A bicycle assembler needs a flat-bar road bicycle frame set: the whole bicycle except wheels, sprockets, seatpost and saddle, which it buys elsewhere. Its customers are adults who commute and keep fit in all weathers, on winter salt too. They want to steer, brake and change gear with their hands on the bar, carry two bottles, fit mudguards and park without a wall.

The wheels have 622 mm rims, 20 mm wide, with 28 mm tyres and no disc mounts. The hubs are 100 mm wide on a 9 mm axle and 135 mm on a 10 mm axle, with eight sprockets of 11 to 28 teeth. The seatpost is 27.2 mm. Bottle cages use M5 screws 64 mm apart. Dealers' spares must fit: 28.6 mm steerer, 31.8 mm bar clamp, 22.2 mm grips, 68 mm bracket shell with 1.37 in x 24 TPI, and 9/16 in x 20 TPI pedals.

The maker has a metal shop with machining, presses and welding. Its usual suppliers cover castings, forgings, plastics, rubber, springs, heat treatment, finishing and catalogue parts.

| Need | Target or limit |
|---|---|
| Yearly volume | 20,000 |
| Rider | up to 100 kg |
| No lasting damage from | 1,000 N at the saddle; 1,000 N on one pedal; 500 N on one grip; 600 N fore and aft at the front axle; 180 N on a brake lever |
| Bare frame and fork | 3.4 kg at most |
| Overall width | 600 mm at most |
| Height to stand over, midway from saddle to bar | 850 mm at most |
| Steering trail | 50 to 70 mm |
| Steering angle | 60° or more each way |
| Gap from the tyres to frame and fork | 4 mm or more |
| Gear range, highest to lowest | 3.2 or more |
| Brakes bite | in the first half of the lever's travel |
| Parked, unladen | leans 10° at most |
| Strength and fatigue | ISO 4210 tests |

---

**Placing two wheels and a rider**

1. **Steering geometry.** A 28 mm tyre on a 622 rim has a radius of 339 mm. With a 72° head angle and 48 mm of fork offset, trail is (339 cos 72° − 48) / sin 72° = 60 mm. An offset of 30 mm would give 79 mm, over the limit. The wheelbase comes to 1,009 mm.

2. **Sloping top tube.** It falls about 10° to the rear, so the rider stands over 754 mm at mid-tube. A level tube at the head's height would stand at 798 mm and need a longer seat tube.

3. **A closed triangle.** 600 N at the front axle, 417 mm below the down tube's joint with the head tube, makes 250 N·m there. One 45 x 2.2 mm tube (section modulus 3,018 mm³) would carry that at 83 MPa in its head weld. Two tubes that meet the head tube 65 mm apart turn it into about 3.9 kN, or 21 MPa in a 32 x 2 mm top tube. Frame and fork are 6061-T6, as it welds, bends and forges. It yields at about 240 MPa, in the bar, cranks and calliper arms too.

4. **Saddle load.** With the saddle 210 mm above the seat tube, 1,000 N bends the tube by 1,000 × cos 74.5° × 245 = 65 N·m at the foot of the collar slit. The 32 mm tube, bored for the post, stays under 60 MPa there.

**Squeezing the stays between tyre and chainrings**

5. **Chain stays.** They are 22 x 2.5 mm, bent so that the tyre has 4.6 mm and the chainring bolts pass 2.3 mm away. A straight run from the shell to the rear bend would leave the bolts 1.1 mm.

**A fork that needs no swaging**

6. **Blades.** Swaged tubes would be lighter, but need separate tips welded to their thin ends. I forge each blade solid with its tip, at about 0.36 kg. The mass limit allows it: about 715 cm³ in the frame and 400 cm³ in the fork, at 2.7 g/cm³, make 3.0 kg.

7. **Steerer.** At the lower bearing, 372 mm above the axle, the 600 N makes 223 N·m. With a 20.5 mm bore that gives 132 MPa in the 28.6 mm tube. A 24 mm bore would give 193 MPa. The 41 mm bearings sit directly in the 45 mm head tube, without separate cups.

**Stopping on the rim**

8. **Calliper type.** Linear-pull brakes need two bosses per wheel, welded true to the rim. A side-pull calliper needs one hole, through the crown or the rear bridge. Its shoes hang 48 mm below the bolt, and the arms clear the tyre by about 8 mm.

9. **Leverage.** The wire pulls 24 mm from the lever pivot. With 180 N at 62 mm, it carries 465 N. Calliper tails of 45 mm turn this into 436 N per shoe. The shoes rest 1.5 mm from the rim and need 2.8 mm of wire. The lever gives 13 mm in its 33° swing.

**Turning legs into road speed**

10. **Two chainrings.** One ring gives only 28/11 = 2.5. Rings of 46 and 32 teeth raise that to 3.7. They are steel C45, 2 mm thick.

11. **Cranks.** They are 165 mm long, which leaves 88 mm from pedal axle to front tyre; 170 mm would leave 83. The forged arm sees about 140 MPa near the pedal eye under 1,000 N, mostly from twist.

12. **Pedals.** A glass-filled nylon body runs on a 6800 bearing next to the crank and a 626 at the outer end, where the spindle is only 6 mm thick. 1,000 N at the pedal's middle, 30.5 mm from the inner bearing, puts 1,000 × 30.5 / 47.5 = 642 N on the outer one. A 626 is rated at about 900 N static; a slimmer 686, with the same bore, would bear only about 440 N.

**Hands, and parking**

13. **Handlebar.** A 22.2 x 2.4 mm tube runs right through, and two bonded die-cast half shells build up the 31.8 mm clamp seat. 500 N at mid-grip, 183 mm from the stem, gives 137 MPa in the tube alone. A 1.5 mm wall would give 193 MPa.

14. **Kickstand.** Behind the bracket there is only 14 mm between the stay bridge and the tyre. The stand therefore clamps to the left stays near the axle. A spring pushes a cup against a two-sided cam, so the leg holds at both ends of its 100° swing.

**Making 20,000 a year**

- Main tubes and bridges: sawn and mitred. Where equal tubes meet, the thin mitre ears are trimmed.
- Stays and bar: bent at 120 and 150 mm radius, with straight ends.
- Dropouts, blades, crown, hanger, cranks, stem, collar, levers, brackets and brake arms: forged with draft and stock on machined faces, then drilled, tapped or broached.
- Cable stops and faceplate: sawn from extrusions.
- Steerer, crown race, headset cover, brake hubs and spacers: turned or parted.
- Top cap and bar shells: die-cast.
- Chainrings and stand plates: blanked. The rings are hardened.
- Pedal spindles: headed, thread-rolled, hardened and ground.
- Kickstand leg: stainless rod with a flattened end, drilled and reamed.
- Springs: coiled or bent from stainless wire.
- Pedal bodies, plugs, caps, cable guide, centring ring and stand cup and sleeve: injection moulded.
- Grips and stand foot: moulded rubber. The stand liner is cut from a rubber profile.
- Bought: bearings, bracket cartridge, derailleurs, shifters, chain, brake shoes, adjusters, cables, star nut, rivet nuts and standard fasteners.

**Assembly**

1. Weld the main triangle, then stays, bridges, dropouts and stops. Weld the blades to the crown. Solution-treat and age both weldments, then bore the bearing seats, shell, post bore and crown. Paint with the seats masked.
2. Fit rivet nuts, hanger, cable guide and collar.
3. Press in steerer, crown race and star nut. Fit bearings and fork, stack centring ring, cover, spacers, stem, top spacer and cap, preload, then clamp the stem.
4. Bond the half shells to the bar, then load it from its ends: shifters, lever brackets, rings, grips, plugs. Clamp it in the stem.
5. Build the callipers and bolt them on.
6. Fit front derailleur, bracket cartridge, cranks and pedals. The left pedal and the drive side of the shell have left-hand threads.
7. Clamp on the stand. Thread the chain and cables. Fit the rear derailleur and cut the chain to length when the wheels go in.

**Check against the brief**

| Need | Verdict |
|---|---|
| 20,000 a year | processes chosen for it; not costed |
| 1,000 N at the saddle | met by calculation, under 60 MPa at the slit, or 180 MPa tripled at its drilled foot |
| 1,000 N on a pedal | met by calculation: about 140 MPa in the crank, and 642 N on an outer pedal bearing rated at about 900 N static; the spindle's 10 mm seat sees 33 N·m, or 336 MPa, and its steel yields at 640 MPa if hardened to class 8.8 |
| 500 N on a grip | met in the tube, 137 MPa at mid-grip and 180 MPa at the tip; the shells' bond is to be tested |
| 600 N at the front axle | met in the steerer tube, 132 MPa; its brake-bolt hole and its press fit in the crown are to be worked out and tested |
| 180 N on a lever | met by calculation, about 140 MPa in the calliper arms |
| Frame and fork mass | met, about 3.0 kg |
| Width | met, 527 mm over the bar plugs |
| Stand-over height | met, 754 mm |
| Trail | met, 60 mm |
| Steering angle | met, 109° on the tighter side |
| Tyre gap | met, 4.6 mm at the chain stays |
| Gear range | met, 3.7 |
| Brake bite | met, at about 7° of 33° |
| Parked lean | met, about 6° |
| Wheels, post, cages, spares | met, drawn to the brief's sizes, with axle slots of 9.2 and 10.2 mm and a 27.25 mm post bore |
| Mudguards | eyelets drawn; room to be tried, see below |
| Winter salt | not shown: brake hubs, crank bolts and the stand's back plate are only zinced, and pedal spindles only blackened; salt spray must show whether they need a better coating or stainless |
| ISO 4210, 100 kg rider | to be tested |

Weak spots that stay open:

- The seat tube takes only 100 mm of post, so each rider's post must be chosen or cut to length. If the assembler, still to be asked, won't do that, the bore must go deeper.
- A long shoe can touch the turned wheel and throw the rider. ISO 4210 asks 100 mm of toe room of a city bicycle, from the pedal's middle, 128 mm to the side. The turned tyre sweeps 339 − 48 = 291 mm from the steering axis, so it lies 291 − √(291² − 128²) = 30 mm further forward there and leaves 88 + 30 = 118 mm. This must still be measured with a mudguard on; if that takes more than 18 mm, the head tube must move forward, which the model below doesn't have.
- The brake bolt crosses the steerer's front and back, the sides that fore-and-aft bending loads most, so that hole leads the fatigue test. With the full 600 N × 358 mm there, the steerer would see 104 MPa, tripled at the hole's edge to over 300 MPa: past yield. How much the crown has taken over by then must be worked out; the steerer may need a thicker wall.
- At full steering lock the calliper itself meets the down tube, which needs a bumper that isn't in the model yet.
- The chainring bolts' 2.3 mm must survive frame flex, still to be worked out for 1,000 N on a pedal; if they touch, they need lower heads.
- Mudguards have only about 7 mm of room under the rear calliper. If one rubs there, the brake bridge must sit higher and the calliper reach further.
- The front derailleur's band stands 10 mm proud of the seat tube, up to 150 mm from the bracket. With the bottle screws on either side of it, spacers would push the foot of a 74 mm bottle into the down tube. Both screws therefore sit above the band, at 210 and 274 mm, and a cage may reach 60 mm below the lower one before it touches. That leaves about 250 mm below the top tube for the bottle and the lift that frees it from its cage, so a tall bottle goes on the down tube.

design.py (build123d, millimetres) builds the pieces and their assembly, and ends with product, the parts list, where each made piece names the folder of its shop programs. Its other words: bodies: what moves as one, the first standing still; joins: how the copies of a body hold; joints: a tree, each at 0 in the pose drawn; stops: copies that meet at the end of a range; couples: gears, screws, belts and cables; followers: pushed along until they touch; springs: their two ends; cables: drawn only; order: each copy with the way it comes from, and how far; show: about six seconds of the product at work; bends: pressed aside as the other moves; part_of: the larger machine; carries: the load of its use; yearly: how many are made in a year; spec: the ratings, loads, sizes and flows of such a product. Part 1 of 3:

FILE: design.py
"""Flat-bar bicycle frame set: frame, fork, steering, brakes, crankset, gears and kickstand."""
from collections import namedtuple
from functools import cache
from math import acos, asin, atan2, cos, degrees, hypot, pi, radians, sin, tan

from build123d import *
from build123d.topology import SkipClean


LEFT, RIGHT = -1, 1
SIDES = (LEFT, RIGHT)
UP = (Align.CENTER, Align.CENTER, Align.MIN)
DOWN = (Align.CENTER, Align.CENTER, Align.MAX)
DRAFT, STOCK = 4, 1  # on forgings

TILT, STEER, CRANK_ANGLE, PEDAL_LEAN = 14.25, 3.5, 34.6, {LEFT: -7, RIGHT: 14}

# Frame, from the bottom bracket: x to the rear, z up with the axles level
HEAD_FOOT, HEAD_ANGLE, HEAD_LENGTH = (-428, 0, 403), 72, 145
SEAT_ANGLE, SEAT_LENGTH = 74.5, 490
REAR_AXLE, REAR_SPACING = Vector(420, 0, 65), 135
HEAD_TUBE, TOP_TUBE, DOWN_TUBE = (45, 3.5), (32, 2), (45, 2.2)  # diameter, wall
SEAT_TUBE, POST_BORE = (32, 2.6), (27.25, 100)  # bored for a 27.2 seatpost
CHAIN_STAY, SEAT_STAY, STAY_BRIDGE, BRAKE_BRIDGE = (22, 2.5), (18, 1.6), (14, 1.5), (16, 3)
SHELL, SHELL_WIDTH, SHELL_BORE = (45, 6), 68, 33.75
SHELL_THREAD = (34.8, 1.058)  # 1.37 in x 24 TPI, left-hand on the drive side
TOP_AT_HEAD, DOWN_AT_HEAD, TOP_AT_SEAT, STAYS_AT_SEAT = 110, 45, 435, 430
EAR = 8  # a mitre's ears are trimmed this far short of the other tube's axis
SEAT_SLIT = (2, 35)
DROPOUT_THICK, REAR_SLOT, SLOT_ANGLE = 7, 10.2, 255  # for a 10 axle
DROPOUT_Y = (REAR_SPACING + DROPOUT_THICK) / 2
SEAT_STAY_END, CHAIN_STAY_SHORT = Vector(-28, 0, 45), 43  # from the axle
STAY_BEND, STAY_BRIDGE_AT, BRAKE_BRIDGE_AT = 120, 65, 108
DROPOUT = [(-38, -13, 2), (-16, -19, 20), (16, -21, 10), (25, 2, 14), (17, 23, 8), (8, 29, 6), (4, 42, 7),
           (-10, 41, 10), (-21, 46, 2), (-30, 36, 2), (-19, 20, 10), (-25, 5, 8), (-40, 1, 2)]  # x, y, corner radius
EYELETS = [(-2, 34), (13, 16)]
HANGER_THICK, HANGER_EYE, EYE_LONG = 5, (8, -30), 8  # its face lies 9 from the hub's, as derailleurs ask
RECESS_D, RECESS_FLOOR, HANGER_SCREWS = 50, -0.5, [(-13, 7), (-4, 15)]
STOP_SIZE, STOP_EYE = (9, 12, 14), 7.5
BOTTLE_PITCH, BOTTLE_ON_DOWN, BOTTLE_ON_SEAT = 64, 226, 210  # on the seat tube, above the derailleur's band
COLLAR_D, COLLAR_HIGH, COLLAR_LUG, COLLAR_BOLT = 40, 11, (31, 16), 24
GUIDE_SIZE, GUIDE_GROOVES = (24, 30, 3.5), (-10, 10)

# Fork and headset, from the foot of the head tube with z up the steerer
FORK_LENGTH, FORK_OFFSET, FRONT_SPACING, FRONT_SLOT, TIP_THICK = 372, 48, 100, 9.2, 6  # for a 9 axle
TIP_Y = (FRONT_SPACING + TIP_THICK) / 2
STEERER_D, CROWN_SEAT, STEERER_BORE = 28.6, 30, 20.5  # 1 1/8 in threadless
CROWN = [(-1.5, 43, 43, 21), (-17, 44.5, 64, 19), (-37, 46.5, 90, 14)]  # z, depth, width, corner radius
CROWN_TOP, CROWN_FOOT, CROWN_ARCH, CROWN_FLAT, BRAKE_HOLE_Z = CROWN[0][0], CROWN[-1][0], (25, 12), 20.5, -14
BLADE_Y, BLADE_KNEE = 35, -340
BLADE = [(CROWN_FOOT + STOCK, 0, 44, 17), (-110, 0, 43, 15), (-190, -3, 41, 13.5), (-270, -16, 35, 12),
         (-325, -31, 28, 10), (-356, -41, 19, 5)]  # z, x, depth, width
FORK_TIP = [(-10, -8, 4), (10, -13, 4), (21, -2, 5), (19, 14, 20), (24, 36, 2), (4, 36, 2), (-13, 6, 10)]
FORK_EYELET = (14, 1)
BEARING_D, BEARING_SPLIT, BEARING_BORE, BEARING_HIGH, BEARING_CONE = 41, 35.5, 30.2, 6.5, 34.2
COVER_FOOT, COVER_HIGH, SPACER_D, SPACER_HIGH, TOP_SPACER_HIGH = HEAD_LENGTH + 1, 20, 35, 5, 10
SLIP_BORE, PRESS_BORE = STEERER_D + 0.15, CROWN_SEAT - 0.08
BEARING_SEAT, SEAT_CONE = BEARING_D + 0.1, 1.5  # IS41 integrated headset, 45 degree seats
STEM_HIGH, STEM_LENGTH, STEM_D, STEM_BARREL, STEM_WIDE = 38, 110, 32, 37, 38
STEM_Z = COVER_FOOT + COVER_HIGH + 2 * SPACER_HIGH + STEM_HIGH / 2
CAP_Z, CAP_HIGH = STEM_Z + STEM_HIGH / 2 + TOP_SPACER_HIGH, 4
STEM_GAP, EAR_HIGH, PLATE_EAR = 0.8, 54, 7.3
FACE_BOLTS = [(y, z) for y in (-12.5, 12.5) for z in (-21.5, 21.5)]
PINCH_X, PINCH_ZS, PINCH_SEAT, SLIT = 20.5, (-9.5, 9.5), 9.5, 2

# Handlebar, with the standard 31.8 clamp and 22.2 grip seats; places along it count from the bend
BAR, BAR_CLAMP, BAR_MIDDLE, BAR_END, BAR_SWEEP, BAR_BEND = (22.2, 2.4), 31.8, 78, 182, 5, 150
SHIFTER_AT, LEVER_AT, RING_AT, RING_D, RING_BORE, RING_WIDE, PLUG_D = 33, 52, 60, 32, 22.7, 6, 28
GRIP_D, GRIP_BORE, GRIP_LENGTH = 30, 21.6, BAR_END - RING_AT - RING_WIDE
GRIP_WING = [(0, 15), (30, 15.5), (58, 21), (84, 30), (102, 26), (GRIP_LENGTH, 15.5)]  # along, reach to the rear

# Brake lever: x outward along the bar, y away from it
LEVER_DROOP, LEVER_PIVOT, NIPPLE, LEVER_PULL = 44, (8, 42), (8, 66), 33
BRACKET_THICK, BRACKET_SLOT, LEVER_THICK, CLAMP_D, CLAMP_WIDE, CLAMP_BOLT = 13, 7.2, 6.6, 30, 14, -18.5
SLOT_CUTTER, SLOT_END, BARREL_END = 50, 45, -26
BRACKET = [(-6, -25, 5), (6, -25, 5), (6, 22, 12), (18, 34, 9), (18, 50, 9), (6, 57, 6), (4, 73, 3),
           (BARREL_END, 73, 2), (BARREL_END, 59, 2), (-12, 52, 10), (-6, 22, 20)]
LEVER_HEAD = [(1.5, 35.5, 6), (15, 35.5, 6), (20, 53, 8), (40, 59, 2), (40, 65, 2), (24, 66, 10), (14, 74, 6),
              (0, 74, 6), (0, 52, 5)]
LEVER_BLADE = [(27, 61, 7, 5), (42, 62, 9, 11), (60, 65, 7.5, 14), (78, 72, 7, 14), (90, 79, 7, 12)]  # x, y, thick, high

# Side-pull calliper: z along the centre bolt from the frame, y up
HUB_D, HUB_LONG, JOURNAL, BOLT_HOLE = 20, 19, 10, 6.2
ARM_THICK, EYE_THICK, ARM_WASHER, ARM_PLAY = 8, 7, 2, 0.15
Y_ARM_Z = HUB_LONG + ARM_WASHER + ARM_PLAY + EYE_THICK / 2
C_ARM_Z = Y_ARM_Z + EYE_THICK + ARM_WASHER + ARM_PLAY
RIM_Z, HUB_END = (Y_ARM_Z + C_ARM_Z) / 2, C_ARM_Z + EYE_THICK / 2 + ARM_PLAY
SHOE_DROP, SHOE_SLOT, LEG_IN, LEG_OUT, SHOE_FACE = 48, (6.4, 14), 26, 32, 11.5  # 1.5 off a 20 rim
CABLE_X, STOP_TOP, PINCH_Y, ARM_SWING = -45, 36, -8, 8.4
Y_ARM = [(10, -10, 9), (10, 11, 9), (-18, 20, 30), (-36, 34, 8), (-45, 34, 2), (-45, 26, 2), (-37, 25, 6), (-22, 9, 3),
         (-33, -14, 25), (-33, -42, 2), (-24, -42, 2), (-22, -20, 20), (-12, -11, 8)]
C_ARM = [(-44, -12, 2), (-36, -12, 2), (-34, -2, 2), (-18, -3, 8), (-9, -10, 6), (12, -11, 8), (22, -20, 20), (24, -42, 2),
         (33, -42, 2), (33, -14, 25), (12, 11, 20), (-10, 10, 30), (-44, 4, 4)]
WIRE_D, WIRE_Y, WIRE_TIP, WIRE_LOOP, WIRE_FREE = 2.5, 6.6, (21.7, -30), 7, 3  # its tips slide on the arms' inner edges
WIRE_Z, GROOVE = HUB_LONG - WIRE_D / 2, WIRE_D + 0.2

# Crankset: x along the arm, z outward from the crank's back
CRANK_LENGTH, CRANK_BACK, CRANK_BOSS, CRANK_NECK = 165, 51.5, (36, 20), (30, 12)
CRANK_ARM = [(0, 0, 33, 18.5), (48, 0, 29, 16), (146, 17.5, 23, 12), (CRANK_LENGTH, 17.5, 23, 12)]  # x, back, wide, thick
PEDAL_FACE, PEDAL_THREAD = 30.5, (14.29, 1.27)  # 9/16 in x 20 TPI, left-hand on the left
AXLE_END, SQUARE, SQUARE_TAPER, SQUARE_TOP = 56.5, 12.65, 2, 7  # JIS square taper, 113 long
CHAIN_PITCH, ROLLER_D, TOOTH_GAP, TOOTH_HIGH, TOOTH_FLANK = 12.7, 7.7, 8, 3.2, 20
LARGE_TEETH, SMALL_TEETH, RING_THICK, RING_SPACE, SPIDER_THICK, SPIDER_PAD = 46, 32, 2, 5.5, 10, 1
BOLT_CIRCLE, RING_HOLE = 104, 8.2  # for four M8 bolts
LARGE_Z = -SPIDER_PAD - RING_THICK
SMALL_Z = LARGE_Z - RING_SPACE - RING_THICK
CHAIN_Y = CRANK_BACK + SMALL_Z + RING_THICK / 2

# Pedal: z outward from the crank
PEDAL_SIZE, PEDAL_START, PEDAL_WALL, PEDAL_RIB = (76, 22, 72), 10, 3.5, 2.5
INNER_BEARING, OUTER_BEARING = (10, 19, 13, 5), (6, 19, 60, 6)  # bore, outside, place, width
SPINDLE_FLATS, FLATS_LONG, NECK_R, CAP_BORE = 15, 8, 2.24, 20.4
PEDAL_END = PEDAL_START + PEDAL_SIZE[2]

# Gears
BAND_AT, CAGE_TRAVEL, TRIGGER_SWING = 145, 8.5, 30
PULLEY_R, CAGE_HALF, TENSION_PULLEY, GUIDE_PULLEY = 22.5, 5.7, (-80, 10), (45, -190, 26.6)

# Kickstand: x along the fold, y up, z outward from the plate's inner face
STAND_AT, STAND_ANGLE, STAND_SHEET, STAND_FLARE, STAND_FOLD, BACK_THICK = (338, 26), -6, 2.5, 20, 3, 5
STAND_SCREWS, HOOK_FROM_END, HOOK_WIDE = [(1, 85), (-3, 56), (-6, 8)], 33, 24
STAND_PIVOT, CAM_R, CAM_CORNER, STAND_SWING, STOP_PIN_R = (-1, -13), 30, 20, 100, 14
LEG_D, LEG_LENGTH, LEG_FLAT, LEG_TAIL = 10, 285, 27, 10
CUP_D, CUP_LONG, CUP_FLOOR, SLEEVE_D, SLEEVE_END, SLEEVE_FLOOR = 25, 22, 3.5, 20, 101, 3
COIL_D, COIL_WIRE, COIL_FREE = 15, 2.2, 80
COIL_FITTED = SLEEVE_END - SLEEVE_FLOOR - CAM_R - CUP_FLOOR
SLEEVE_LONG, LINER_LONG = SLEEVE_END - CAM_R - CUP_LONG + 4, HOOK_WIDE + 4


# ---------------------------------------------------------------- places
def at(frame, *point):
    return (frame * Pos(*point)).position


def way(frame, *direction):
    return at(frame, *direction) - frame.position


def polar(r, angle):
    return Vector(r * cos(radians(angle)), r * sin(radians(angle)))


def facing(point, direction):
    return Plane(point, z_dir=direction).location


def span(a, b):
    """A tube's frame in the bicycle's middle plane: x from a to b."""
    return Plane(a, x_dir=b - a, z_dir=(b - a).cross(Vector(0, 1, 0))).location


def pitch_radius(teeth):
    return CHAIN_PITCH / 2 / sin(pi / teeth)


BIKE = Pos(0, 0, pitch_radius(LARGE_TEETH) + TOOTH_HIGH) * Rot(0, -TILT, 0)
HEAD = BIKE * Pos(HEAD_FOOT) * Rot(0, 90 - HEAD_ANGLE, 0)
SEAT = BIKE * Rot(0, 90 - SEAT_ANGLE, 0)
AXLE = BIKE * Pos(REAR_AXLE)
TOP = span(at(HEAD, 0, 0, TOP_AT_HEAD), at(SEAT, 0, 0, TOP_AT_SEAT))
LOWER = span(at(HEAD, 0, 0, DOWN_AT_HEAD), BIKE.position)
CHAIN_STAYS = span(BIKE.position, AXLE.position)
SEAT_STAYS = span(at(SEAT, 0, 0, STAYS_AT_SEAT), at(AXLE, SEAT_STAY_END))
TOP_LENGTH = (TOP.position - at(SEAT, 0, 0, TOP_AT_SEAT)).length
DOWN_LENGTH = (LOWER.position - BIKE.position).length
CHAIN_STAY_LENGTH = REAR_AXLE.length - CHAIN_STAY_SHORT
SEAT_STAY_LENGTH = (SEAT_STAYS.position - at(AXLE, SEAT_STAY_END)).length
DROPOUTS = {s: AXLE * Pos(0, s * DROPOUT_Y, 0) * Rot(90, 0, 0) for s in SIDES}
HANGER = DROPOUTS[RIGHT] * Pos(0, 0, RECESS_FLOOR - HANGER_THICK / 2)
COLLAR = SEAT * Pos(0, 0, SEAT_LENGTH - COLLAR_HIGH / 2)
STOPS = [TOP * Pos(x, 0, 0) * Rot(180, 0, 0) * Pos(0, 0, TOP_TUBE[0] / 2) for x in (88, 424)]
STOPS[1] *= Rot(0, 0, 180)  # its seat faces the rear
STOPS += [CHAIN_STAYS * Pos(338, DROPOUT_Y, 0) * Rot(0, 180, 0) * Pos(0, 0, CHAIN_STAY[0] / 2)]
GEAR_STOPS = [LOWER * Pos(105, 0, 0) * Rot(180 + s * 30, 0, 0) * Pos(0, 0, DOWN_TUBE[0] / 2) for s in SIDES]
DOWN_BOTTLE = [Pos(DOWN_LENGTH - BOTTLE_ON_DOWN - k * BOTTLE_PITCH, 0, DOWN_TUBE[0] / 2) for k in (0, 1)]
SEAT_BOTTLE = [Pos(-SEAT_TUBE[0] / 2, 0, BOTTLE_ON_SEAT + k * BOTTLE_PITCH) * Rot(0, -90, 0) for k in (0, 1)]
BOTTLES = [LOWER * b for b in DOWN_BOTTLE] + [SEAT * b for b in SEAT_BOTTLE]
GUIDE_SEAT = SHELL[0] / 2 + GUIDE_SIZE[2] - 0.5
FORK = HEAD * Rot(0, 0, STEER)
RACES = [Pos(0, 0, 0), Pos(0, 0, HEAD_LENGTH) * Rot(180, 0, 0)]
STEM = FORK * Pos(0, 0, STEM_Z)
HANDLEBAR = STEM * Pos(-STEM_LENGTH, 0, 0)
ENDS = {s: HANDLEBAR * Pos(0, s * BAR_MIDDLE, 0) * Rot(0, 0, s * (90 - BAR_SWEEP)) * Rot(90 - 90 * s, 0, 0) for s in SIDES}
LEVERS = {s: ENDS[s] * Pos(LEVER_AT, 0, 0) * Rot(-s * LEVER_DROOP, 0, 0) for s in SIDES}
SHIFTERS = {s: ENDS[s] * Pos(SHIFTER_AT, 0, 0) for s in SIDES}
BRAKES = [FORK * Plane((-CROWN_FLAT, 0, BRAKE_HOLE_Z), (0, -1, 0), (-1, 0, 0)).location,
          SEAT_STAYS * Pos(BRAKE_BRIDGE_AT, 0, BRAKE_BRIDGE[0] / 2) * Rot(0, 0, 90)]
SHOES = [b * Pos(s * LEG_IN, -SHOE_DROP, RIM_Z) * Rot(0, s * 90, 0) for b in BRAKES for s in SIDES]
CRANKS = {s: BIKE * Rot(0, CRANK_ANGLE + 90 + 90 * s, 0) * Rot(-90 * s, 0, 0) * Pos(0, 0, CRANK_BACK) for s in SIDES}
SPINDLES = {s: CRANKS[s] * Pos(CRANK_LENGTH, 0, PEDAL_FACE) for s in SIDES}
PEDALS = {s: Plane(SPINDLES[s].position, way(Rot(0, PEDAL_LEAN[s], 0), 0, 0, 1), (0, s, 0)).location for s in SIDES}
RING_BOLTS = [polar(BOLT_CIRCLE / 2, 45 + 90 * k) for k in range(4)]
STAND = BIKE * Pos(STAND_AT[0], -DROPOUT_Y - CHAIN_STAY[0] / 2, STAND_AT[1]) * Rot(90, 0, 0) * Rot(0, 0, STAND_ANGLE)
LINER = SEAT_STAYS * Pos(SEAT_STAY_LENGTH - HOOK_FROM_END, -DROPOUT_Y, 0)
HOOK = STAND.inverse() * LINER * Rot(-90, 0, 0) * Rot(180, 0, 0) * Pos(0, 0, CHAIN_STAY[0] / 2)  # y away from the plate
FLAP = Pos(0, 0, STAND_SHEET + STAND_FOLD) * Rot(-STAND_FLARE, 0, 0) * Pos(0, 0, -STAND_SHEET - STAND_FOLD)
LEG = STAND * FLAP * Pos(*STAND_PIVOT, -LEG_D / 2 - 0.1)
ALONG_LEG = LEG * Rot(0, 90, 0)

# ---------------------------------------------------------------- features that several pieces share
Bore = namedtuple("Bore", "at along d depth tool pitch", defaults=("drill", None))  # tool: drill, blind, flat, saw, ream, tap or left tap


def spot(point, outward, d, height=6):
    """A spot face that ends at point."""
    outward = Vector(outward).normalized()
    return Bore(Vector(point) + outward * height, -outward, d, height, "flat")


def cope(point, axis, d, reach=40):
    """A hole saw's pass, which fits a tube's end to a tube of diameter d."""
    axis = Vector(axis).normalized()
    return Bore(Vector(point) - axis * reach, axis, d, 2 * reach, "saw")


def vent(own, other):
    """A vent through one wall of a tube, under the tube that leaves it along other's x."""
    place = own.inverse() * other
    return Bore(at(place, 30, 0, 0), way(place, -1, 0, 0), 8, 24)


def cut(bores):
    for b in bores:
        r, place = b.d / 2, Plane(b.at, z_dir=b.along)
        hole = place * turned([(0, 0), (r, 0), (r, b.depth), (0, b.depth + 0.6 * r)]) if b.tool == "blind" else Solid.make_cylinder(r, b.depth, place)
        add(hole, clean=False, mode=Mode.SUBTRACT)


def outline(corners):
    """A face from its corners: x, y, radius."""
    with BuildSketch(mode=Mode.PRIVATE) as face:
        Polygon(*[c[:2] for c in corners], align=None)
        for x, y, r in corners:
            if r:
                fillet(face.vertices().sort_by_distance((x, y, 0))[0], r)
    return face.sketch


def slab(face, above, below=None, edge=1):
    """A forged plate with draft both ways from the parting at z = 0, and rounded edges."""
    with BuildPart(mode=Mode.PRIVATE) as part:
        for high, up in ((above, 1), (below or above, -1)):
            with BuildPart(mode=Mode.PRIVATE) as half:
                extrude(face, high, dir=(0, 0, up))
                draft(half.faces().sort_by(Axis.Z)[1:-1], Plane((0, 0, 0), z_dir=(0, 0, up)), DRAFT)
                fillet(half.faces().sort_by(Axis.Z)[-(up > 0)].edges(), edge)
            add(half.part)
    return part.part


def turned(profile):
    """A round piece about z from its half section: radius, z."""
    with BuildPart(mode=Mode.PRIVATE) as part:
        with BuildSketch(Plane.XZ):
            Polygon(*profile, align=None)
        revolve(axis=Axis.Z)
    return part.part


def boss(d, high, edge):
    with BuildPart(mode=Mode.PRIVATE) as part:
        Cone(d / 2, d / 2 - high * tan(radians(DRAFT)), high, align=UP)
        fillet(part.edges().sort_by(Axis.Z)[-1], edge)
    return part.part


def ring(outside, bore, high):
    with BuildPart(mode=Mode.PRIVATE) as part:
        Cylinder(outside / 2, high, align=UP)
        Hole(bore / 2)
    return part.part


def tube(size, points, radius=0, bores=()):
    """A tube or wire through points, with one bend radius or a list of one per corner."""
    d, wall = size
    with BuildPart(mode=Mode.PRIVATE) as part:
        with BuildLine() as path:
            FilletPolyline(*points, radius=radius) if radius else Line(*points)
        with BuildSketch(Plane(points[0], z_dir=Vector(points[1]) - Vector(points[0]))):
            Circle(d / 2)
            if wall:
                Circle(d / 2 - wall, mode=Mode.SUBTRACT)
        sweep(path=path.wire())
        cut(bores)
    return part.part


# ---------------------------------------------------------------- frame
HEAD_VENTS = [vent(HEAD, TOP), vent(HEAD, LOWER)]
SEAT_APEX = BEARING_HIGH + BEARING_D / 2 - SEAT_CONE  # depth of the point of a bearing seat's cone


def make_head_tube():
    r, cone = BEARING_SEAT / 2, SEAT_APEX
    with BuildPart() as part:
        add(tube(HEAD_TUBE, [(0, 0, 0), (0, 0, HEAD_LENGTH)], bores=HEAD_VENTS))
        with Locations(*RACES):
            add(turned([(0, 0), (r, 0), (r, cone - r), (r - 2, cone - r + 2), (0, cone - r + 2)]), mode=Mode.SUBTRACT)
    return part.part


TOP_ENDS = (12, TOP_LENGTH - EAR + 1)
TOP_BORES = [cope((0, 0, 0), way(TOP.inverse() * HEAD, 0, 0, 1), HEAD_TUBE[0], 25),
             cope((TOP_LENGTH, 0, 0), way(TOP.inverse() * SEAT, 0, 0, 1), SEAT_TUBE[0], 25)]


def make_top_tube():
    return tube(TOP_TUBE, [(x, 0, 0) for x in TOP_ENDS], bores=TOP_BORES)


HEAD_LEAN = way(LOWER.inverse() * HEAD, 0, 0, 1)
DOWN_ENDS = (EAR / HEAD_LEAN.Z, DOWN_LENGTH - EAR)

DOWN_BORES = [cope((0, 0, 0), HEAD_LEAN, HEAD_TUBE[0]), cope((DOWN_LENGTH, 0, 0), (0, 1, 0), SHELL[0], 25),
              spot((DOWN_LENGTH, 0, 0), way(LOWER.inverse() * SEAT, 0, 0, 1), SEAT_TUBE[0], 45),
              *[Bore(b.position, (0, 0, -1), 7, 8) for b in DOWN_BOTTLE]]


def make_down_tube():
    with BuildPart() as part:
        add(tube(DOWN_TUBE, [(-10, 0, 0), (DOWN_ENDS[1], 0, 0)]))
        split(bisect_by=Plane((DOWN_ENDS[0], 0, 0), z_dir=(HEAD_LEAN.Z, 0, -HEAD_LEAN.X)))
        cut(DOWN_BORES)
    return part.part


SEAT_START = 12

SEAT_BORES = [cope((0, 0, 0), (0, 1, 0), SHELL[0], 20), *[Bore(b.position, (1, 0, 0), 7, 8) for b in SEAT_BOTTLE],
              Bore((SEAT_TUBE[0] / 2, 0, SEAT_LENGTH - SEAT_SLIT[1]), (-1, 0, 0), 4, 8)]


def make_seat_tube():
    with BuildPart() as part:
        add(tube(SEAT_TUBE, [(0, 0, SEAT_START), (0, 0, SEAT_LENGTH)], bores=SEAT_BORES))
        with Locations((SEAT_TUBE[0] / 2, 0, SEAT_LENGTH)):
            Box(10, *SEAT_SLIT, align=DOWN, mode=Mode.SUBTRACT)
        cut([Bore((0, 0, SEAT_LENGTH), (0, 0, -1), *POST_BORE)])
    return part.part


SHELL_THREADS = [Bore((0, s * SHELL_WIDTH / 2, 0), (0, -s, 0), SHELL_THREAD[0], 20, tap, SHELL_THREAD[1])
                 for s, tap in ((LEFT, "tap"), (RIGHT, "left tap"))]
SHELL_BORES = [cope((0, 0, 0), (0, 1, 0), SHELL_BORE), Bore((0, 0, -SHELL[0] / 2), (0, 0, 1), 5, 7, "tap"),
               vent(BIKE, span(BIKE.position, LOWER.position))]


def make_shell():
    return tube(SHELL, [(0, s * SHELL_WIDTH / 2, 0) for s in SIDES], bores=SHELL_BORES + SHELL_THREADS)


CHAIN_STAY_PATH = [(15, 17, 0), (120, 33, 0), (312, DROPOUT_Y, 0), (CHAIN_STAY_LENGTH, DROPOUT_Y, 0)]
CHAIN_STAY_BORES = [cope((0, CHAIN_STAY_PATH[0][1], 0), (0, 1, 0), SHELL[0], 18), Bore((360, DROPOUT_Y - 12, 0), (0, 1, 0), 3, 6)]


def make_chain_stay():
    return tube(CHAIN_STAY, CHAIN_STAY_PATH, STAY_BEND, CHAIN_STAY_BORES)


def seat_stay_path(side):
    return [(5, side * 9, 0), (345, side * DROPOUT_Y, 0), (SEAT_STAY_LENGTH, side * DROPOUT_Y, 0)]


def seat_stay_bores(side):
    return [cope((0, 0, 0), way(SEAT_STAYS.inverse() * SEAT, 0, 0, 1), SEAT_TUBE[0], 25),
            Bore((SEAT_STAY_LENGTH - 12, side * (DROPOUT_Y - 10), 0), (0, side, 0), 3, 6)]


def make_seat_stay(side):
    return tube(SEAT_STAY, seat_stay_path(side), STAY_BEND, seat_stay_bores(side))


def bridge_copes(path, x, d):
    """Half the span between two stays at x, and the copes for them."""
    run = Vector(path[1]) - Vector(path[0])
    y = path[0][1] + run.Y * (x - path[0][0]) / run.X
    return y, [cope((0, s * y, 0), (run.X, s * run.Y, 0), d, 14) for s in SIDES]


STAY_BRIDGE_HALF, STAY_BRIDGE_BORES = bridge_copes(CHAIN_STAY_PATH, STAY_BRIDGE_AT, CHAIN_STAY[0])
BRAKE_BRIDGE_HALF, BRAKE_BRIDGE_BORES = bridge_copes(seat_stay_path(RIGHT), BRAKE_BRIDGE_AT, SEAT_STAY[0])
STAY_BRIDGE_BORES += [Bore((8, 0, 0), (-1, 0, 0), 5.2, 16)]  # for a mudguard
BRAKE_BRIDGE_BORES += [Bore((0, 0, 8), (0, 0, -1), BOLT_HOLE, 16)]
BRIDGE_SHORT, BRIDGE_CORNER = 4, 3.5


def make_stay_bridge():
    return tube(STAY_BRIDGE, [(0, s * (STAY_BRIDGE_HALF - BRIDGE_SHORT), 0) for s in SIDES], bores=STAY_BRIDGE_BORES)


def make_brake_bridge():
    wide, wall = BRAKE_BRIDGE
    with BuildPart() as part:
        with BuildSketch(Plane.XZ):
            RectangleRounded(wide, wide, BRIDGE_CORNER)
            RectangleRounded(wide - 2 * wall, wide - 2 * wall, BRIDGE_CORNER - wall, mode=Mode.SUBTRACT)
        extrude(amount=BRAKE_BRIDGE_HALF - BRIDGE_SHORT, both=True)
        cut(BRAKE_BRIDGE_BORES)
    return part.part


STUBS = [(DROPOUTS[RIGHT].inverse() * stay * Pos(length, DROPOUT_Y, 0) * Rot(0, 90, 0), size) for stay, length, size in
         ((CHAIN_STAYS, CHAIN_STAY_LENGTH, CHAIN_STAY), (SEAT_STAYS, SEAT_STAY_LENGTH, SEAT_STAY))]


RECESS = spot((0, 0, RECESS_FLOOR), (0, 0, -1), RECESS_D, 8)  # for the hanger


def dropout_bores(side):
    tapped = [(p, 5) for p in EYELETS] + [(p, 3) for p in HANGER_SCREWS if side == RIGHT]
    return [Bore((*p, DROPOUT_THICK / 2), (0, 0, -1), d, DROPOUT_THICK, "tap") for p, d in tapped]


@cache
def dropout_forging():
    with BuildPart() as part:
        add(slab(outline(DROPOUT), DROPOUT_THICK / 2))
        for place, (d, wall) in STUBS:  # their ends centre in the stays
            add(place * turned([(0, -1), (d / 2 - wall, 0), (d / 2, 0.25), (d / 2, 4), (2.5, 21), (0, 21)]))
    return part.part


def make_dropout(side):
    with BuildPart() as part:
        add(dropout_forging())
        with BuildSketch():
            SlotCenterPoint(polar(20, SLOT_ANGLE), (0, 0), REAR_SLOT)
        extrude(amount=DROPOUT_THICK, both=True, mode=Mode.SUBTRACT)
        cut(dropout_bores(side) + [RECESS] * (side == RIGHT))
    return part.part


HANGER_THREAD = Bore((*HANGER_EYE, -HANGER_THICK / 2), (0, 0, 1), 10, EYE_LONG, "tap", 1)  # M10 x 1 for the derailleur
HANGER_HOLE, HANGER_SINK = 3.3, 6.75
HANGER_HOLES = [facing((*p, -HANGER_THICK / 2), (0, 0, -1)) for p in HANGER_SCREWS]


@cache
def hanger_forging():
    slot = [(*tuple(polar(along, SLOT_ANGLE) + polar(aside, SLOT_ANGLE + 90))[:2], r)
            for along, aside, r in ((6, -5.5, 2), (-5.5, -5.5, 5.4), (-5.5, 5.5, 5.4), (27, 5.5, 10))]
    with BuildPart() as part:
        add(slab(outline([(-20, -4, 3), *slot, (-2, -40, 9), (18, -40, 9), (15, -14, 20), (13, 7, 10), (-4, 23, 7), (-20, 10, 5)]), HANGER_THICK / 2, edge=0.6))
        add(Pos(HANGER_EYE) * boss(17, EYE_LONG - HANGER_THICK / 2, 0.8))
    return part.part


def make_hanger():
    with BuildPart() as part:
        add(hanger_forging())
        cut([HANGER_THREAD])
        with Locations(*HANGER_HOLES):
            CounterSinkHole(HANGER_HOLE / 2, HANGER_SINK / 2, counter_sink_angle=90)
    return part.part


STOP_SEAT = Bore((-STOP_SIZE[2] / 2, 0, STOP_EYE), (1, 0, 0), 5.2, 9, "blind")  # for 5 cable housing
STOP_THREAD = STOP_SEAT._replace(d=5, depth=STOP_SIZE[2], tool="tap")


def stop_section(tube_d):
    wide, high, _ = STOP_SIZE
    with BuildSketch() as face:
        add(outline([(-wide / 2, -1, 0), (wide / 2, -1, 0), (wide / 2, high, 4), (-wide / 2, high, 4)]))
        with Locations((0, -tube_d / 2)):
            Circle(tube_d / 2, mode=Mode.SUBTRACT)
        SlotCenterPoint((0, high), (0, STOP_EYE), 2, mode=Mode.SUBTRACT)
    return face.sketch


def make_stop(tube_d, bore):
    with BuildPart() as part:
        extrude(Plane.YZ * stop_section(tube_d), STOP_SIZE[2] / 2, both=True)
        cut([bore])
    return part.part


def make_cable_guide():
    long, wide, thick = GUIDE_SIZE
    with BuildPart() as part:
        with BuildSketch(Plane.XZ):
            Circle(SHELL[0] / 2 + thick)
            Circle(SHELL[0] / 2, mode=Mode.SUBTRACT)
            Rectangle(long, GUIDE_SEAT, align=(Align.CENTER, Align.MAX), mode=Mode.INTERSECT)
        extrude(amount=wide / 2, both=True)
        with Locations(*[facing((0, y, 0), (0, 1, 0)) for y in GUIDE_GROOVES]):
            Torus(SHELL[0] / 2 + thick, 1.8, mode=Mode.SUBTRACT)
        Cylinder(2.7, 2 * SHELL[0], mode=Mode.SUBTRACT)
    return part.part


def pinch_bores(x, z, seat, far):
    """Spot face, clearance hole and M5 thread of a bolt that closes a slit at y = 0."""
    return [spot((x, -seat, z), (0, -1, 0), 9.5, 10), Bore((x, -seat, z), (0, 1, 0), 5.3, seat, "flat"),
            Bore((x, 0, z), (0, 1, 0), 5, far, "tap")]


COLLAR_SEAT, COLLAR_SLIT = 6.5, 3
COLLAR_BORES = [Bore((0, 0, COLLAR_HIGH / 2), (0, 0, -1), SEAT_TUBE[0], COLLAR_HIGH + 0.5, "flat"), *pinch_bores(COLLAR_BOLT, 0, COLLAR_SEAT, 14)]


@cache
def collar_forging():
    reach, wide = COLLAR_LUG
    corner = polar(COLLAR_D / 2, degrees(atan2(wide / 2, reach) + acos(COLLAR_D / 2 / hypot(reach, wide / 2))))  # where the lug's flank leaves the ring
    with BuildSketch() as face:
        Circle(COLLAR_D / 2)
        add(outline([(corner.X, -corner.Y, 0), (reach, -wide / 2, 4), (reach, wide / 2, 4), (corner.X, corner.Y, 0)]))
    return slab(face.sketch, COLLAR_HIGH / 2)


def make_seat_collar():
    with BuildPart() as part:
        add(collar_forging())
        Box(COLLAR_D, COLLAR_SLIT, 2 * COLLAR_HIGH, align=(Align.MIN, Align.CENTER, Align.CENTER), mode=Mode.SUBTRACT)
        cut(COLLAR_BORES)
    return part.part


# ---------------------------------------------------------------- fork and headset
STEERER_FOOT, STEERER_TOP = CROWN_FOOT + CROWN_ARCH[1] + 1, CAP_Z - 3
STEERER = [(STEERER_D / 2 - 0.5, STEERER_TOP), (STEERER_D / 2, STEERER_TOP - 0.5), (STEERER_D / 2, 10), (CROWN_SEAT / 2, 7),
           (CROWN_SEAT / 2, STEERER_FOOT)]
BRAKE_HOLE = Bore((-25, 0, BRAKE_HOLE_Z), (1, 0, 0), BOLT_HOLE, 50)
NUT_SEAT = Bore((0, 0, STEERER_TOP), (0, 0, -1), 25, 30, "blind")  # reamed for the star nut
CROSS_HOLE = BRAKE_HOLE._replace(d=6.6)  # the brake's bolt pins the steerer in the crown


def bored(outside, bore):
    """The half section of a piece with a plain bore, from its outside."""
    return [(bore / 2, outside[0][1]), *outside, (bore / 2, outside[-1][1])]


def make_steerer():
    with BuildPart() as part:
        add(turned(bored(STEERER, STEERER_BORE)))
        cut([CROSS_HOLE, NUT_SEAT])
    return part.part


CROWN_BORES = [spot((0, 0, CROWN_TOP), (0, 0, 1), 50), *[spot((s * CROWN_FLAT, 0, BRAKE_HOLE_Z), (s, 0, 0), HUB_D + 1) for s in SIDES]]
CROWN_BORE = Bore((0, 0, 0), (0, 0, -1), PRESS_BORE, 29, "flat")


def crown_arch():
    with BuildPart(mode=Mode.PRIVATE) as part:
        with BuildSketch(Plane.YZ):
            with Locations((0, CROWN_FOOT - 2)):
                Ellipse(CROWN_ARCH[0], CROWN_ARCH[1] + 2)
        extrude(amount=60, both=True)
    return part.part


@cache
def crown_forging():
    with BuildPart() as part:
        for (z, deep, wide, corner), stock in zip(CROWN, (STOCK, 0, 0)):
            with BuildSketch(Plane.XY.offset(z + stock)):
                RectangleRounded(deep, wide, corner)
        loft()
        add(crown_arch(), mode=Mode.SUBTRACT)
    return part.part


def make_crown():
    with BuildPart() as part:
        add(crown_forging())
        cut([*CROWN_BORES, CROWN_BORE, BRAKE_HOLE])
    return part.part


def blade_y(z):
    return BLADE_Y + (TIP_Y - BLADE_Y) * min((z - CROWN_FOOT) / (BLADE_KNEE - CROWN_FOOT), 1)


def tip_place(side):
    return Pos(-FORK_OFFSET, side * TIP_Y, -FORK_LENGTH) * Rot(90, 0, 0)


def blade_eyelet(side):
    return Bore(at(tip_place(side), *FORK_EYELET, TIP_THICK / 2), (0, 1, 0), 5, TIP_THICK, "tap")


@cache
def blade_forging(side):
    with BuildPart() as part:
        for z, x, deep, wide in BLADE:
            with BuildSketch(Plane.XY.shift_origin((x, side * blade_y(z), 0)).offset(z)):
                Ellipse(deep / 2, wide / 2)
        loft()
        for s in SIDES:  # the top falls away from a land, for the weld
            split(bisect_by=Plane((0, side * BLADE_Y + s, CROWN_FOOT), z_dir=way(Rot(-s * DRAFT, 0, 0), 0, 0, -1)))
        split(bisect_by=Plane.XY.offset(CROWN_FOOT), keep=Keep.BOTTOM)
        add(tip_place(side) * slab(outline(FORK_TIP), TIP_THICK / 2))
    return part.part


def make_blade(side):
    with BuildPart() as part:
        add(blade_forging(side))
        with BuildSketch(Plane(tip_place(side))):
            SlotCenterPoint(polar(20, SLOT_ANGLE), (0, 0), FRONT_SLOT)
        extrude(amount=TIP_THICK, both=True, mode=Mode.SUBTRACT)
        cut([blade_eyelet(side)])
    return part.part


CROWN_RACE = [(BEARING_CONE / 2 - 1.3, 1.3), (BEARING_CONE / 2 + 0.5, -0.5), (20, -0.5), (20, CROWN_TOP)]
COVER = [(SPACER_D / 2, COVER_HIGH), (22, 7), (22, 0)]


def make_crown_race():
    return turned(bored(CROWN_RACE, PRESS_BORE))


def make_centring_ring():
    cone = BEARING_CONE / 2
    with BuildPart() as part:
        add(turned(bored([(cone + 0.3, 1), (cone + 0.3, 0.3), (cone - 1.8, -1.8)], STEERER_D)))
        Box(BEARING_D, SLIT, 6, align=(Align.MIN, Align.CENTER, Align.CENTER), mode=Mode.SUBTRACT)
    return part.part


def make_headset_cover():
    return turned(bored(COVER, SLIP_BORE))


def make_top_cap():
    r, spigot = SPACER_D / 2, STEERER_D / 2 - 0.1
    with BuildPart() as part:
        add(turned([(3.4, -1.5), (spigot - 0.1, -1.5), (spigot, 0), (r, 0), (r, 2), (9, CAP_HIGH), (6.72, CAP_HIGH), (3.2, CAP_HIGH - 3.52)]))
        fillet(part.edges().filter_by(GeomType.CIRCLE).filter_by_position(Axis.Z, 1.9, 2.1), 1.5)
    return part.part


# ---------------------------------------------------------------- stem and handlebar
WAISTS = [Bore((-20, 0, s * (EAR_HIGH / 2 + 1)), (1, 0, 0), 15, 40) for s in SIDES]
STEM_BORES = [*[b for z in PINCH_ZS for b in pinch_bores(PINCH_X, z, PINCH_SEAT, 12)],
              *[spot((0, 0, s * STEM_HIGH / 2), (0, 0, s), 40) for s in SIDES]]
CRADLE_BORES = [Bore((-STEM_LENGTH - 2, 0, 0), (1, 0, 0), 25, STEM_LENGTH + 1),
                *[b._replace(at=Vector(b.at) - (STEM_LENGTH, 0, 0)) for b in WAISTS],
                *[Bore((-STEM_LENGTH - 2, y, z), (1, 0, 0), 5, 17, "tap") for y, z in FACE_BOLTS]]


@cache
def stem_forging():
    r, h = STEM_BARREL / 2, STEM_HIGH / 2 + STOCK
    with BuildSketch() as cradle:
        Circle(BAR_CLAMP / 2 + 4.5)
        RectangleRounded(28, EAR_HIGH + 1, 5)
        Rectangle(40, 80, align=(Align.MIN, Align.CENTER), mode=Mode.INTERSECT)
    with BuildSketch() as lug:
        SlotCenterPoint((PINCH_X - 6, 0), (PINCH_X, 0), 13)
    with BuildPart() as part:
        add(turned([(0, -h - 1.5), (r, -h), (r, h), (0, h + 1.5)]))
        add(tube((STEM_D, 0), [(0, 0, 0), (10 - STEM_LENGTH, 0, 0)]))
        add(Pos(-STEM_LENGTH - STOCK, 0, 0) * Rot(90, 0, 0) * slab(cradle.sketch, STEM_WIDE / 2, edge=2))
        with Locations(*[Pos(0, 0, z) * Rot(90, 0, 0) for z in PINCH_ZS]):
            add(slab(lug.sketch, 11, edge=2))
    return part.part


def make_stem():
    with BuildPart() as part:
        add(stem_forging())
        split(bisect_by=Plane.YZ.offset(STEM_GAP - STEM_LENGTH))
        cut([*STEM_BORES, *CRADLE_BORES, cope((0, 0, 0), (0, 0, 1), STEERER_D), cope((-STEM_LENGTH, 0, 0), (0, 1, 0), BAR_CLAMP)])
        Box(STEM_BARREL, SLIT, 2 * STEM_HIGH, align=(Align.MIN, Align.CENTER, Align.CENTER), mode=Mode.SUBTRACT)
    return part.part


PLATE_BORES = [b for y, z in FACE_BOLTS for b in (spot((-PLATE_EAR, y, z), (-1, 0, 0), 9.5, 12),
                                                  Bore((-PLATE_EAR, y, z), (1, 0, 0), 5.5, PLATE_EAR - STEM_GAP))]


def faceplate_section():
    with BuildSketch() as face:
        Circle(BAR_CLAMP / 2 + 4)
        RectangleRounded(2 * PLATE_EAR + 1, EAR_HIGH, 3)
        Circle(BAR_CLAMP / 2, mode=Mode.SUBTRACT)
        split(bisect_by=Plane.YZ.offset(-STEM_GAP), keep=Keep.BOTTOM)
    return face.sketch


def make_faceplate():
    with BuildPart() as part:
        extrude(Plane.XZ * faceplate_section(), STEM_WIDE / 2, both=True)
        cut(WAISTS + PLATE_BORES)
    return part.part


BAR_TIP = polar(BAR_END, 90 - BAR_SWEEP) + (0, BAR_MIDDLE)
BAR_PATH = [(BAR_TIP.X, -BAR_TIP.Y, 0), (0, -BAR_MIDDLE, 0), (0, BAR_MIDDLE, 0), (BAR_TIP.X, BAR_TIP.Y, 0)]
SHELL_SEAM, BULGE_BORE = 0.1, BAR[0] + 0.2
BULGE = [(BULGE_BORE / 2, 70.5), (12.4, 70), (BAR_CLAMP / 2, 30), (BAR_CLAMP / 2, -30), (12.4, -70), (BULGE_BORE / 2, -70.5)]


def make_handlebar():
    return tube(BAR, BAR_PATH, BAR_BEND)


def make_bar_shell():
    with BuildPart() as part:
        add(Rot(90, 0, 0) * turned(BULGE))
        split(bisect_by=Plane.XY.offset(SHELL_SEAM))
    return part.part


def make_grip():
    r = GRIP_D / 2
    with BuildPart() as part:
        for x, wing in GRIP_WING:
            with BuildSketch(Plane.YZ.offset(x)):
                with BuildLine():
                    ThreePointArc((0, -r), (r, 0), (0, r))
                    Spline((0, r), (-0.707 * wing, 0.707 * r), (-wing, 0), (-0.707 * wing, -0.707 * r), (0, -r), tangents=[(-1, 0), (1, 0)])
                make_face()
        loft()
        cut([Bore((0, 0, 0), (1, 0, 0), GRIP_BORE, GRIP_LENGTH)])
    return part.part


def barbed(r, long, count):
    """The outside of a soft plug for a bore of radius r, from its tip up to z = 0."""
    pitch = long / count
    return [p for k in range(count) for p in ((r - 0.1, k * pitch - long), (r + 0.4, (k + 0.7) * pitch - long))] + [(r - 0.1, 0)]


def make_bar_plug():
    r = BAR[0] / 2 - BAR[1]
    with BuildPart() as part:
        add(turned([(0, 0.5), (r - 2.5, 0.5), (r - 2.3, -14), *barbed(r, 14, 3), (PLUG_D / 2, 0), (PLUG_D / 2, 3), (5, 3.5), (4.5, 2.5), (0, 2.5)]))
        fillet(part.edges().filter_by(GeomType.CIRCLE).filter_by_position(Axis.Z, 2.9, 3.1), 2)
    return part.part


# ---------------------------------------------------------------- brakes
CLAMP_SEAT = 8

BRACKET_BORES = [Bore((-10, 0, 0), (1, 0, 0), BAR[0] + 0.05, 20), Bore((*LEVER_PIVOT, 8), (0, 0, -1), 5, 16, "ream"),
                 spot((0, CLAMP_BOLT, CLAMP_SEAT), (0, 0, 1), 9, 10), Bore((0, CLAMP_BOLT, CLAMP_SEAT), (0, 0, -1), 5.3, CLAMP_SEAT, "flat"),
                 Bore((0, CLAMP_BOLT, 0), (0, 0, -1), 5, CLAMP_SEAT + STOCK, "tap"), Bore((BARREL_END, NIPPLE[1], 0), (1, 0, 0), 6, -BARREL_END + 1, "tap")]

@cache
def bracket_forging():
    r, w, lug = CLAMP_D / 2, CLAMP_WIDE / 2, CLAMP_SEAT + STOCK
    with BuildPart() as part:
        add(slab(outline(BRACKET), BRACKET_THICK / 2, edge=1.4))
        add(Rot(0, 90, 0) * turned([(0, -w - 0.8), (r - 1, -w + 0.2), (r, -w + 1.2), (r, w - 1.2), (r - 1, w - 0.2), (0, w + 0.8)]))
        add(Pos(0, CLAMP_BOLT) * turned([(0, -lug), (5.8, -lug), (6.8, 0), (5.8, lug), (0, lug)]))
    return part.part


def make_lever_bracket():
    with BuildPart() as part:
        add(bracket_forging())
        cut(BRACKET_BORES)
        with BuildSketch():
            SlotCenterPoint((SLOT_CUTTER / 2, 80), (SLOT_CUTTER / 2, SLOT_END), SLOT_CUTTER)
        extrude(amount=BRACKET_SLOT / 2, both=True, mode=Mode.SUBTRACT)
        Box(CLAMP_D, CLAMP_D, SLIT, align=(Align.CENTER, Align.MAX, Align.CENTER), mode=Mode.SUBTRACT)
    return part.part


LEVER_BORES = [Bore((*LEVER_PIVOT, 4), (0, 0, -1), 5.1, 8), Bore((*NIPPLE, 4), (0, 0, -1), 7.2, 8)]  # for a 7 barrel nipple
WIRE_SLOT, WIRE_SAW, WIRE_SAW_END = 2, 32, (-7, 74)  # the wire drops in through one cheek and swings in a slit


@cache
def lever_forging():
    with BuildPart() as part:
        for x, y, thick, high in LEVER_BLADE:
            with BuildSketch(Plane((x, y, 0), (0, 1, 0), (1, 0, 0))):
                Ellipse(thick / 2, high / 2)
        loft()
        with Locations(LEVER_BLADE[-1][:2]):
            Sphere(6.5)
        add(slab(outline(LEVER_HEAD), LEVER_THICK / 2))
    return part.part


def make_brake_lever():
    with BuildPart() as part:
        add(lever_forging())
        cut(LEVER_BORES)
        with BuildSketch():
            SlotCenterPoint(Vector(WIRE_SAW_END) + (0, 10), WIRE_SAW_END, WIRE_SAW)
        extrude(amount=WIRE_SLOT / 2, both=True, mode=Mode.SUBTRACT)
        with Locations(NIPPLE):
            Box(WIRE_SLOT, 12, LEVER_THICK, align=(Align.CENTER, Align.MIN, Align.MIN), mode=Mode.SUBTRACT)
    return part.part


HUB = [(JOURNAL / 2 - 0.025, HUB_END), (JOURNAL / 2 - 0.025, HUB_LONG), (HUB_D / 2, HUB_LONG), (HUB_D / 2, 0)]


def make_brake_hub():
    with BuildPart() as part:
        add(turned(bored(HUB, BOLT_HOLE)))
        with Locations((0, WIRE_Y, HUB_LONG)):  # a thrust washer shuts the spring in this groove
            Box(HUB_D, GROOVE, GROOVE, align=DOWN, mode=Mode.SUBTRACT)
    return part.part


SHOE_OFFSET = C_ARM_Z - RIM_Z
ADJUSTER_SEAT = Bore((CABLE_X, STOP_TOP, 0), (0, -1, 0), 6, 13, "tap")


def arm_bores(side):
    """The Y arm (left) stops the cable's housing; the C arm (right) pinches its wire."""
    shoe = (-SHOE_DROP, -side * SHOE_OFFSET)
    cable = ([ADJUSTER_SEAT] if side == LEFT else
             [spot((CABLE_X, PINCH_Y, 0), (-1, 0, 0), 16), Bore((CABLE_X, PINCH_Y, 0), (1, 0, 0), 5, 12, "tap")])
    return [*[spot((0, 0, s * EYE_THICK / 2), (0, 0, s), HUB_D + 1, 2) for s in SIDES], Bore((0, 0, 4), (0, 0, -1), JOURNAL, 8, "ream"),
            spot((side * LEG_OUT, *shoe), (side, 0, 0), 24), spot((side * LEG_IN, *shoe), (-side, 0, 0), 24), *cable]


@cache
def arm_forging(side):
    eye = EYE_THICK / 2 + STOCK
    with BuildSketch() as leg:
        with Locations((side * (LEG_IN + LEG_OUT) / 2, -SHOE_DROP + 1)):
            RectangleRounded(LEG_OUT - LEG_IN + 3.5, 24, 3)
    with BuildSketch() as lug:
        with Locations((CABLE_X + 4, PINCH_Y + 1)):
            RectangleRounded(10, 14, 2.5)
    with BuildPart() as part:
        add(slab(outline(Y_ARM if side == LEFT else C_ARM), ARM_THICK / 2, edge=1.2))
        add(turned([(0, -eye), (HUB_D / 2 - 1.5, -eye), (HUB_D / 2 - 0.5, 0), (HUB_D / 2 - 1.5, eye), (0, eye)]))
        add(slab(leg.sketch, *(SHOE_OFFSET + 7, 3.5)[::-side], edge=1.2))
        if side == LEFT:
            add(facing((CABLE_X, STOP_TOP, 0), (0, -1, 0)) * turned([(0, 0), (4.5, 0.4), (6, 2), (6, 10), (4.5, 11.6), (0, 12)]))
        else:
            add(slab(lug.sketch, 5.5, edge=1.2))
    return part.part


def make_brake_arm(side):
    with BuildPart() as part:
        add(arm_forging(side))
        cut(arm_bores(side))
        with BuildSketch(Plane.YZ.offset(side * (LEG_IN + LEG_OUT) / 2)):
            with Locations((-SHOE_DROP, -side * SHOE_OFFSET)):
                SlotOverall(SHOE_SLOT[1], SHOE_SLOT[0])
        extrude(amount=5, both=True, mode=Mode.SUBTRACT)
    return part.part


def spring_leg(side, arm_z):
    """Corners from the hub, round a loop that crosses behind itself, down to the arm."""
    (x, y), across, behind = WIRE_TIP, 2 * WIRE_LOOP + 0.5, WIRE_Z - WIRE_D - 0.4
    return [(side * (x + across), WIRE_Y, WIRE_Z), (side * (x + across), WIRE_Y + across, (WIRE_Z + behind) / 2),
            (side * x, WIRE_Y + across, behind), (side * x, y, behind), (side * x, y, arm_z + 6)]


WIRE_PATH = spring_leg(LEFT, Y_ARM_Z)[::-1] + spring_leg(RIGHT, C_ARM_Z)
WIRE_RADII = [5, *[WIRE_LOOP] * 6, 5]


def make_brake_spring():
    return tube((WIRE_D, 0), WIRE_PATH, WIRE_RADII)


# ---------------------------------------------------------------- crankset and pedals
EYE_D, SQUARE_FIT = 28, 0.03
SQUARE_SMALL = SQUARE - SQUARE_FIT - 2 * tan(radians(SQUARE_TAPER)) * (SQUARE_TOP + CRANK_BACK - AXLE_END)


def crank_bores(side):
    spider = [b for p in RING_BOLTS if side == RIGHT for b in
              (spot(p - (0, 0, SPIDER_PAD), (0, 0, -1), 20), Bore(p - (0, 0, SPIDER_PAD), (0, 0, 1), 8, SPIDER_THICK + 2, "tap"))]
    return [spot((0, 0, SQUARE_TOP), (0, 0, 1), 21, 15), Bore((0, 0, CRANK_BOSS[1]), (0, 0, -1), 22, 10, "tap", 1),  # M22 x 1 for a puller
            Bore((0, 0, SQUARE_TOP), (0, 0, -1), 12.4, 20), spot((CRANK_LENGTH, 0, PEDAL_FACE), (0, 0, 1), EYE_D),
            Bore((CRANK_LENGTH, 0, PEDAL_FACE), (0, 0, -1), PEDAL_THREAD[0], 14, "left tap" if side == LEFT else "tap", PEDAL_THREAD[1]), *spider]


@cache
def crank_forging(side):
    eye = CRANK_ARM[-1][1]
    with BuildPart() as part:
        for x, back, wide, thick in CRANK_ARM:
            with BuildSketch(Plane.YZ.offset(x)):
                add(outline([(-wide / 2, back, 0), (wide / 2, back, 0), (wide / 2 - 2, back + thick, 5), (2 - wide / 2, back + thick, 5)]))
        loft(ruled=True)
        add(boss(*CRANK_BOSS, 3))
        add(Rot(180, 0, 0) * boss(*CRANK_NECK, 2))
        add(Pos(CRANK_LENGTH, 0, eye) * boss(EYE_D, PEDAL_FACE + STOCK - eye, 2.5))
        if side == RIGHT:
            with BuildSketch(mode=Mode.PRIVATE) as spider:
                for angle in (45, 135):
                    SlotCenterToCenter(BOLT_CIRCLE, 19, angle)
                fillet(spider.vertices().sort_by_distance((0, 0, 0))[:4], 18)
            with BuildPart() as arms:
                extrude(spider.sketch, SPIDER_THICK, taper=DRAFT)
                fillet(arms.faces().sort_by(Axis.Z)[-1].edges(), 2)
            with Locations(*RING_BOLTS):
                add(Rot(180, 0, 0) * boss(17, SPIDER_PAD + STOCK, 0.8))
    return part.part


def make_crank(side):
    with BuildPart() as part:
        add(crank_forging(side))
        cut(crank_bores(side))
        with BuildSketch(Plane.XY.offset(SQUARE_TOP)):
            Rectangle(SQUARE_SMALL, SQUARE_SMALL)
        extrude(amount=-SQUARE_TOP - CRANK_NECK[1], taper=-SQUARE_TAPER, mode=Mode.SUBTRACT)
    return part.part


@cache
def ring_blank(teeth):
    r, seat = pitch_radius(teeth), polar(TOOTH_GAP / 2, 90 + TOOTH_FLANK)
    mouth = seat + polar(8, TOOTH_FLANK)
    with BuildSketch() as gap:
        Circle(TOOTH_GAP / 2)
        Polygon((seat.X, -seat.Y), (mouth.X, -mouth.Y), (mouth.X, mouth.Y), (seat.X, seat.Y), align=None)
    with BuildSketch() as face:
        Circle(r + TOOTH_HIGH)
        with PolarLocations(r, teeth):
            add(gap.sketch, mode=Mode.SUBTRACT)
        if teeth == LARGE_TEETH:
            Circle(20, mode=Mode.SUBTRACT)
            with PolarLocations(76, 12, 15):
                Ellipse(7, 14, mode=Mode.SUBTRACT)
            with PolarLocations(42, 4):
                Circle(13, mode=Mode.SUBTRACT)
        else:
            with BuildSketch(mode=Mode.PRIVATE) as window:
                Circle(r - 11)
                with Locations(*RING_BOLTS):
                    Circle(9, mode=Mode.SUBTRACT)
                fillet(window.vertices(), 4)
            add(window.sketch, mode=Mode.SUBTRACT)
        with Locations(*RING_BOLTS):
            Circle(RING_HOLE / 2, mode=Mode.SUBTRACT)
    return face.sketch


def make_chainring(teeth):
    with BuildPart() as part:
        extrude(ring_blank(teeth), RING_THICK)
    return part.part


RING_SPACER = (14, 8.5, RING_SPACE)
INNER_END, OUTER_END = INNER_BEARING[2] + INNER_BEARING[3], OUTER_BEARING[2] + OUTER_BEARING[3]
STEP_Z = OUTER_BEARING[2] - 0.5  # clear of the small bearing, so that the lock nut sets the play
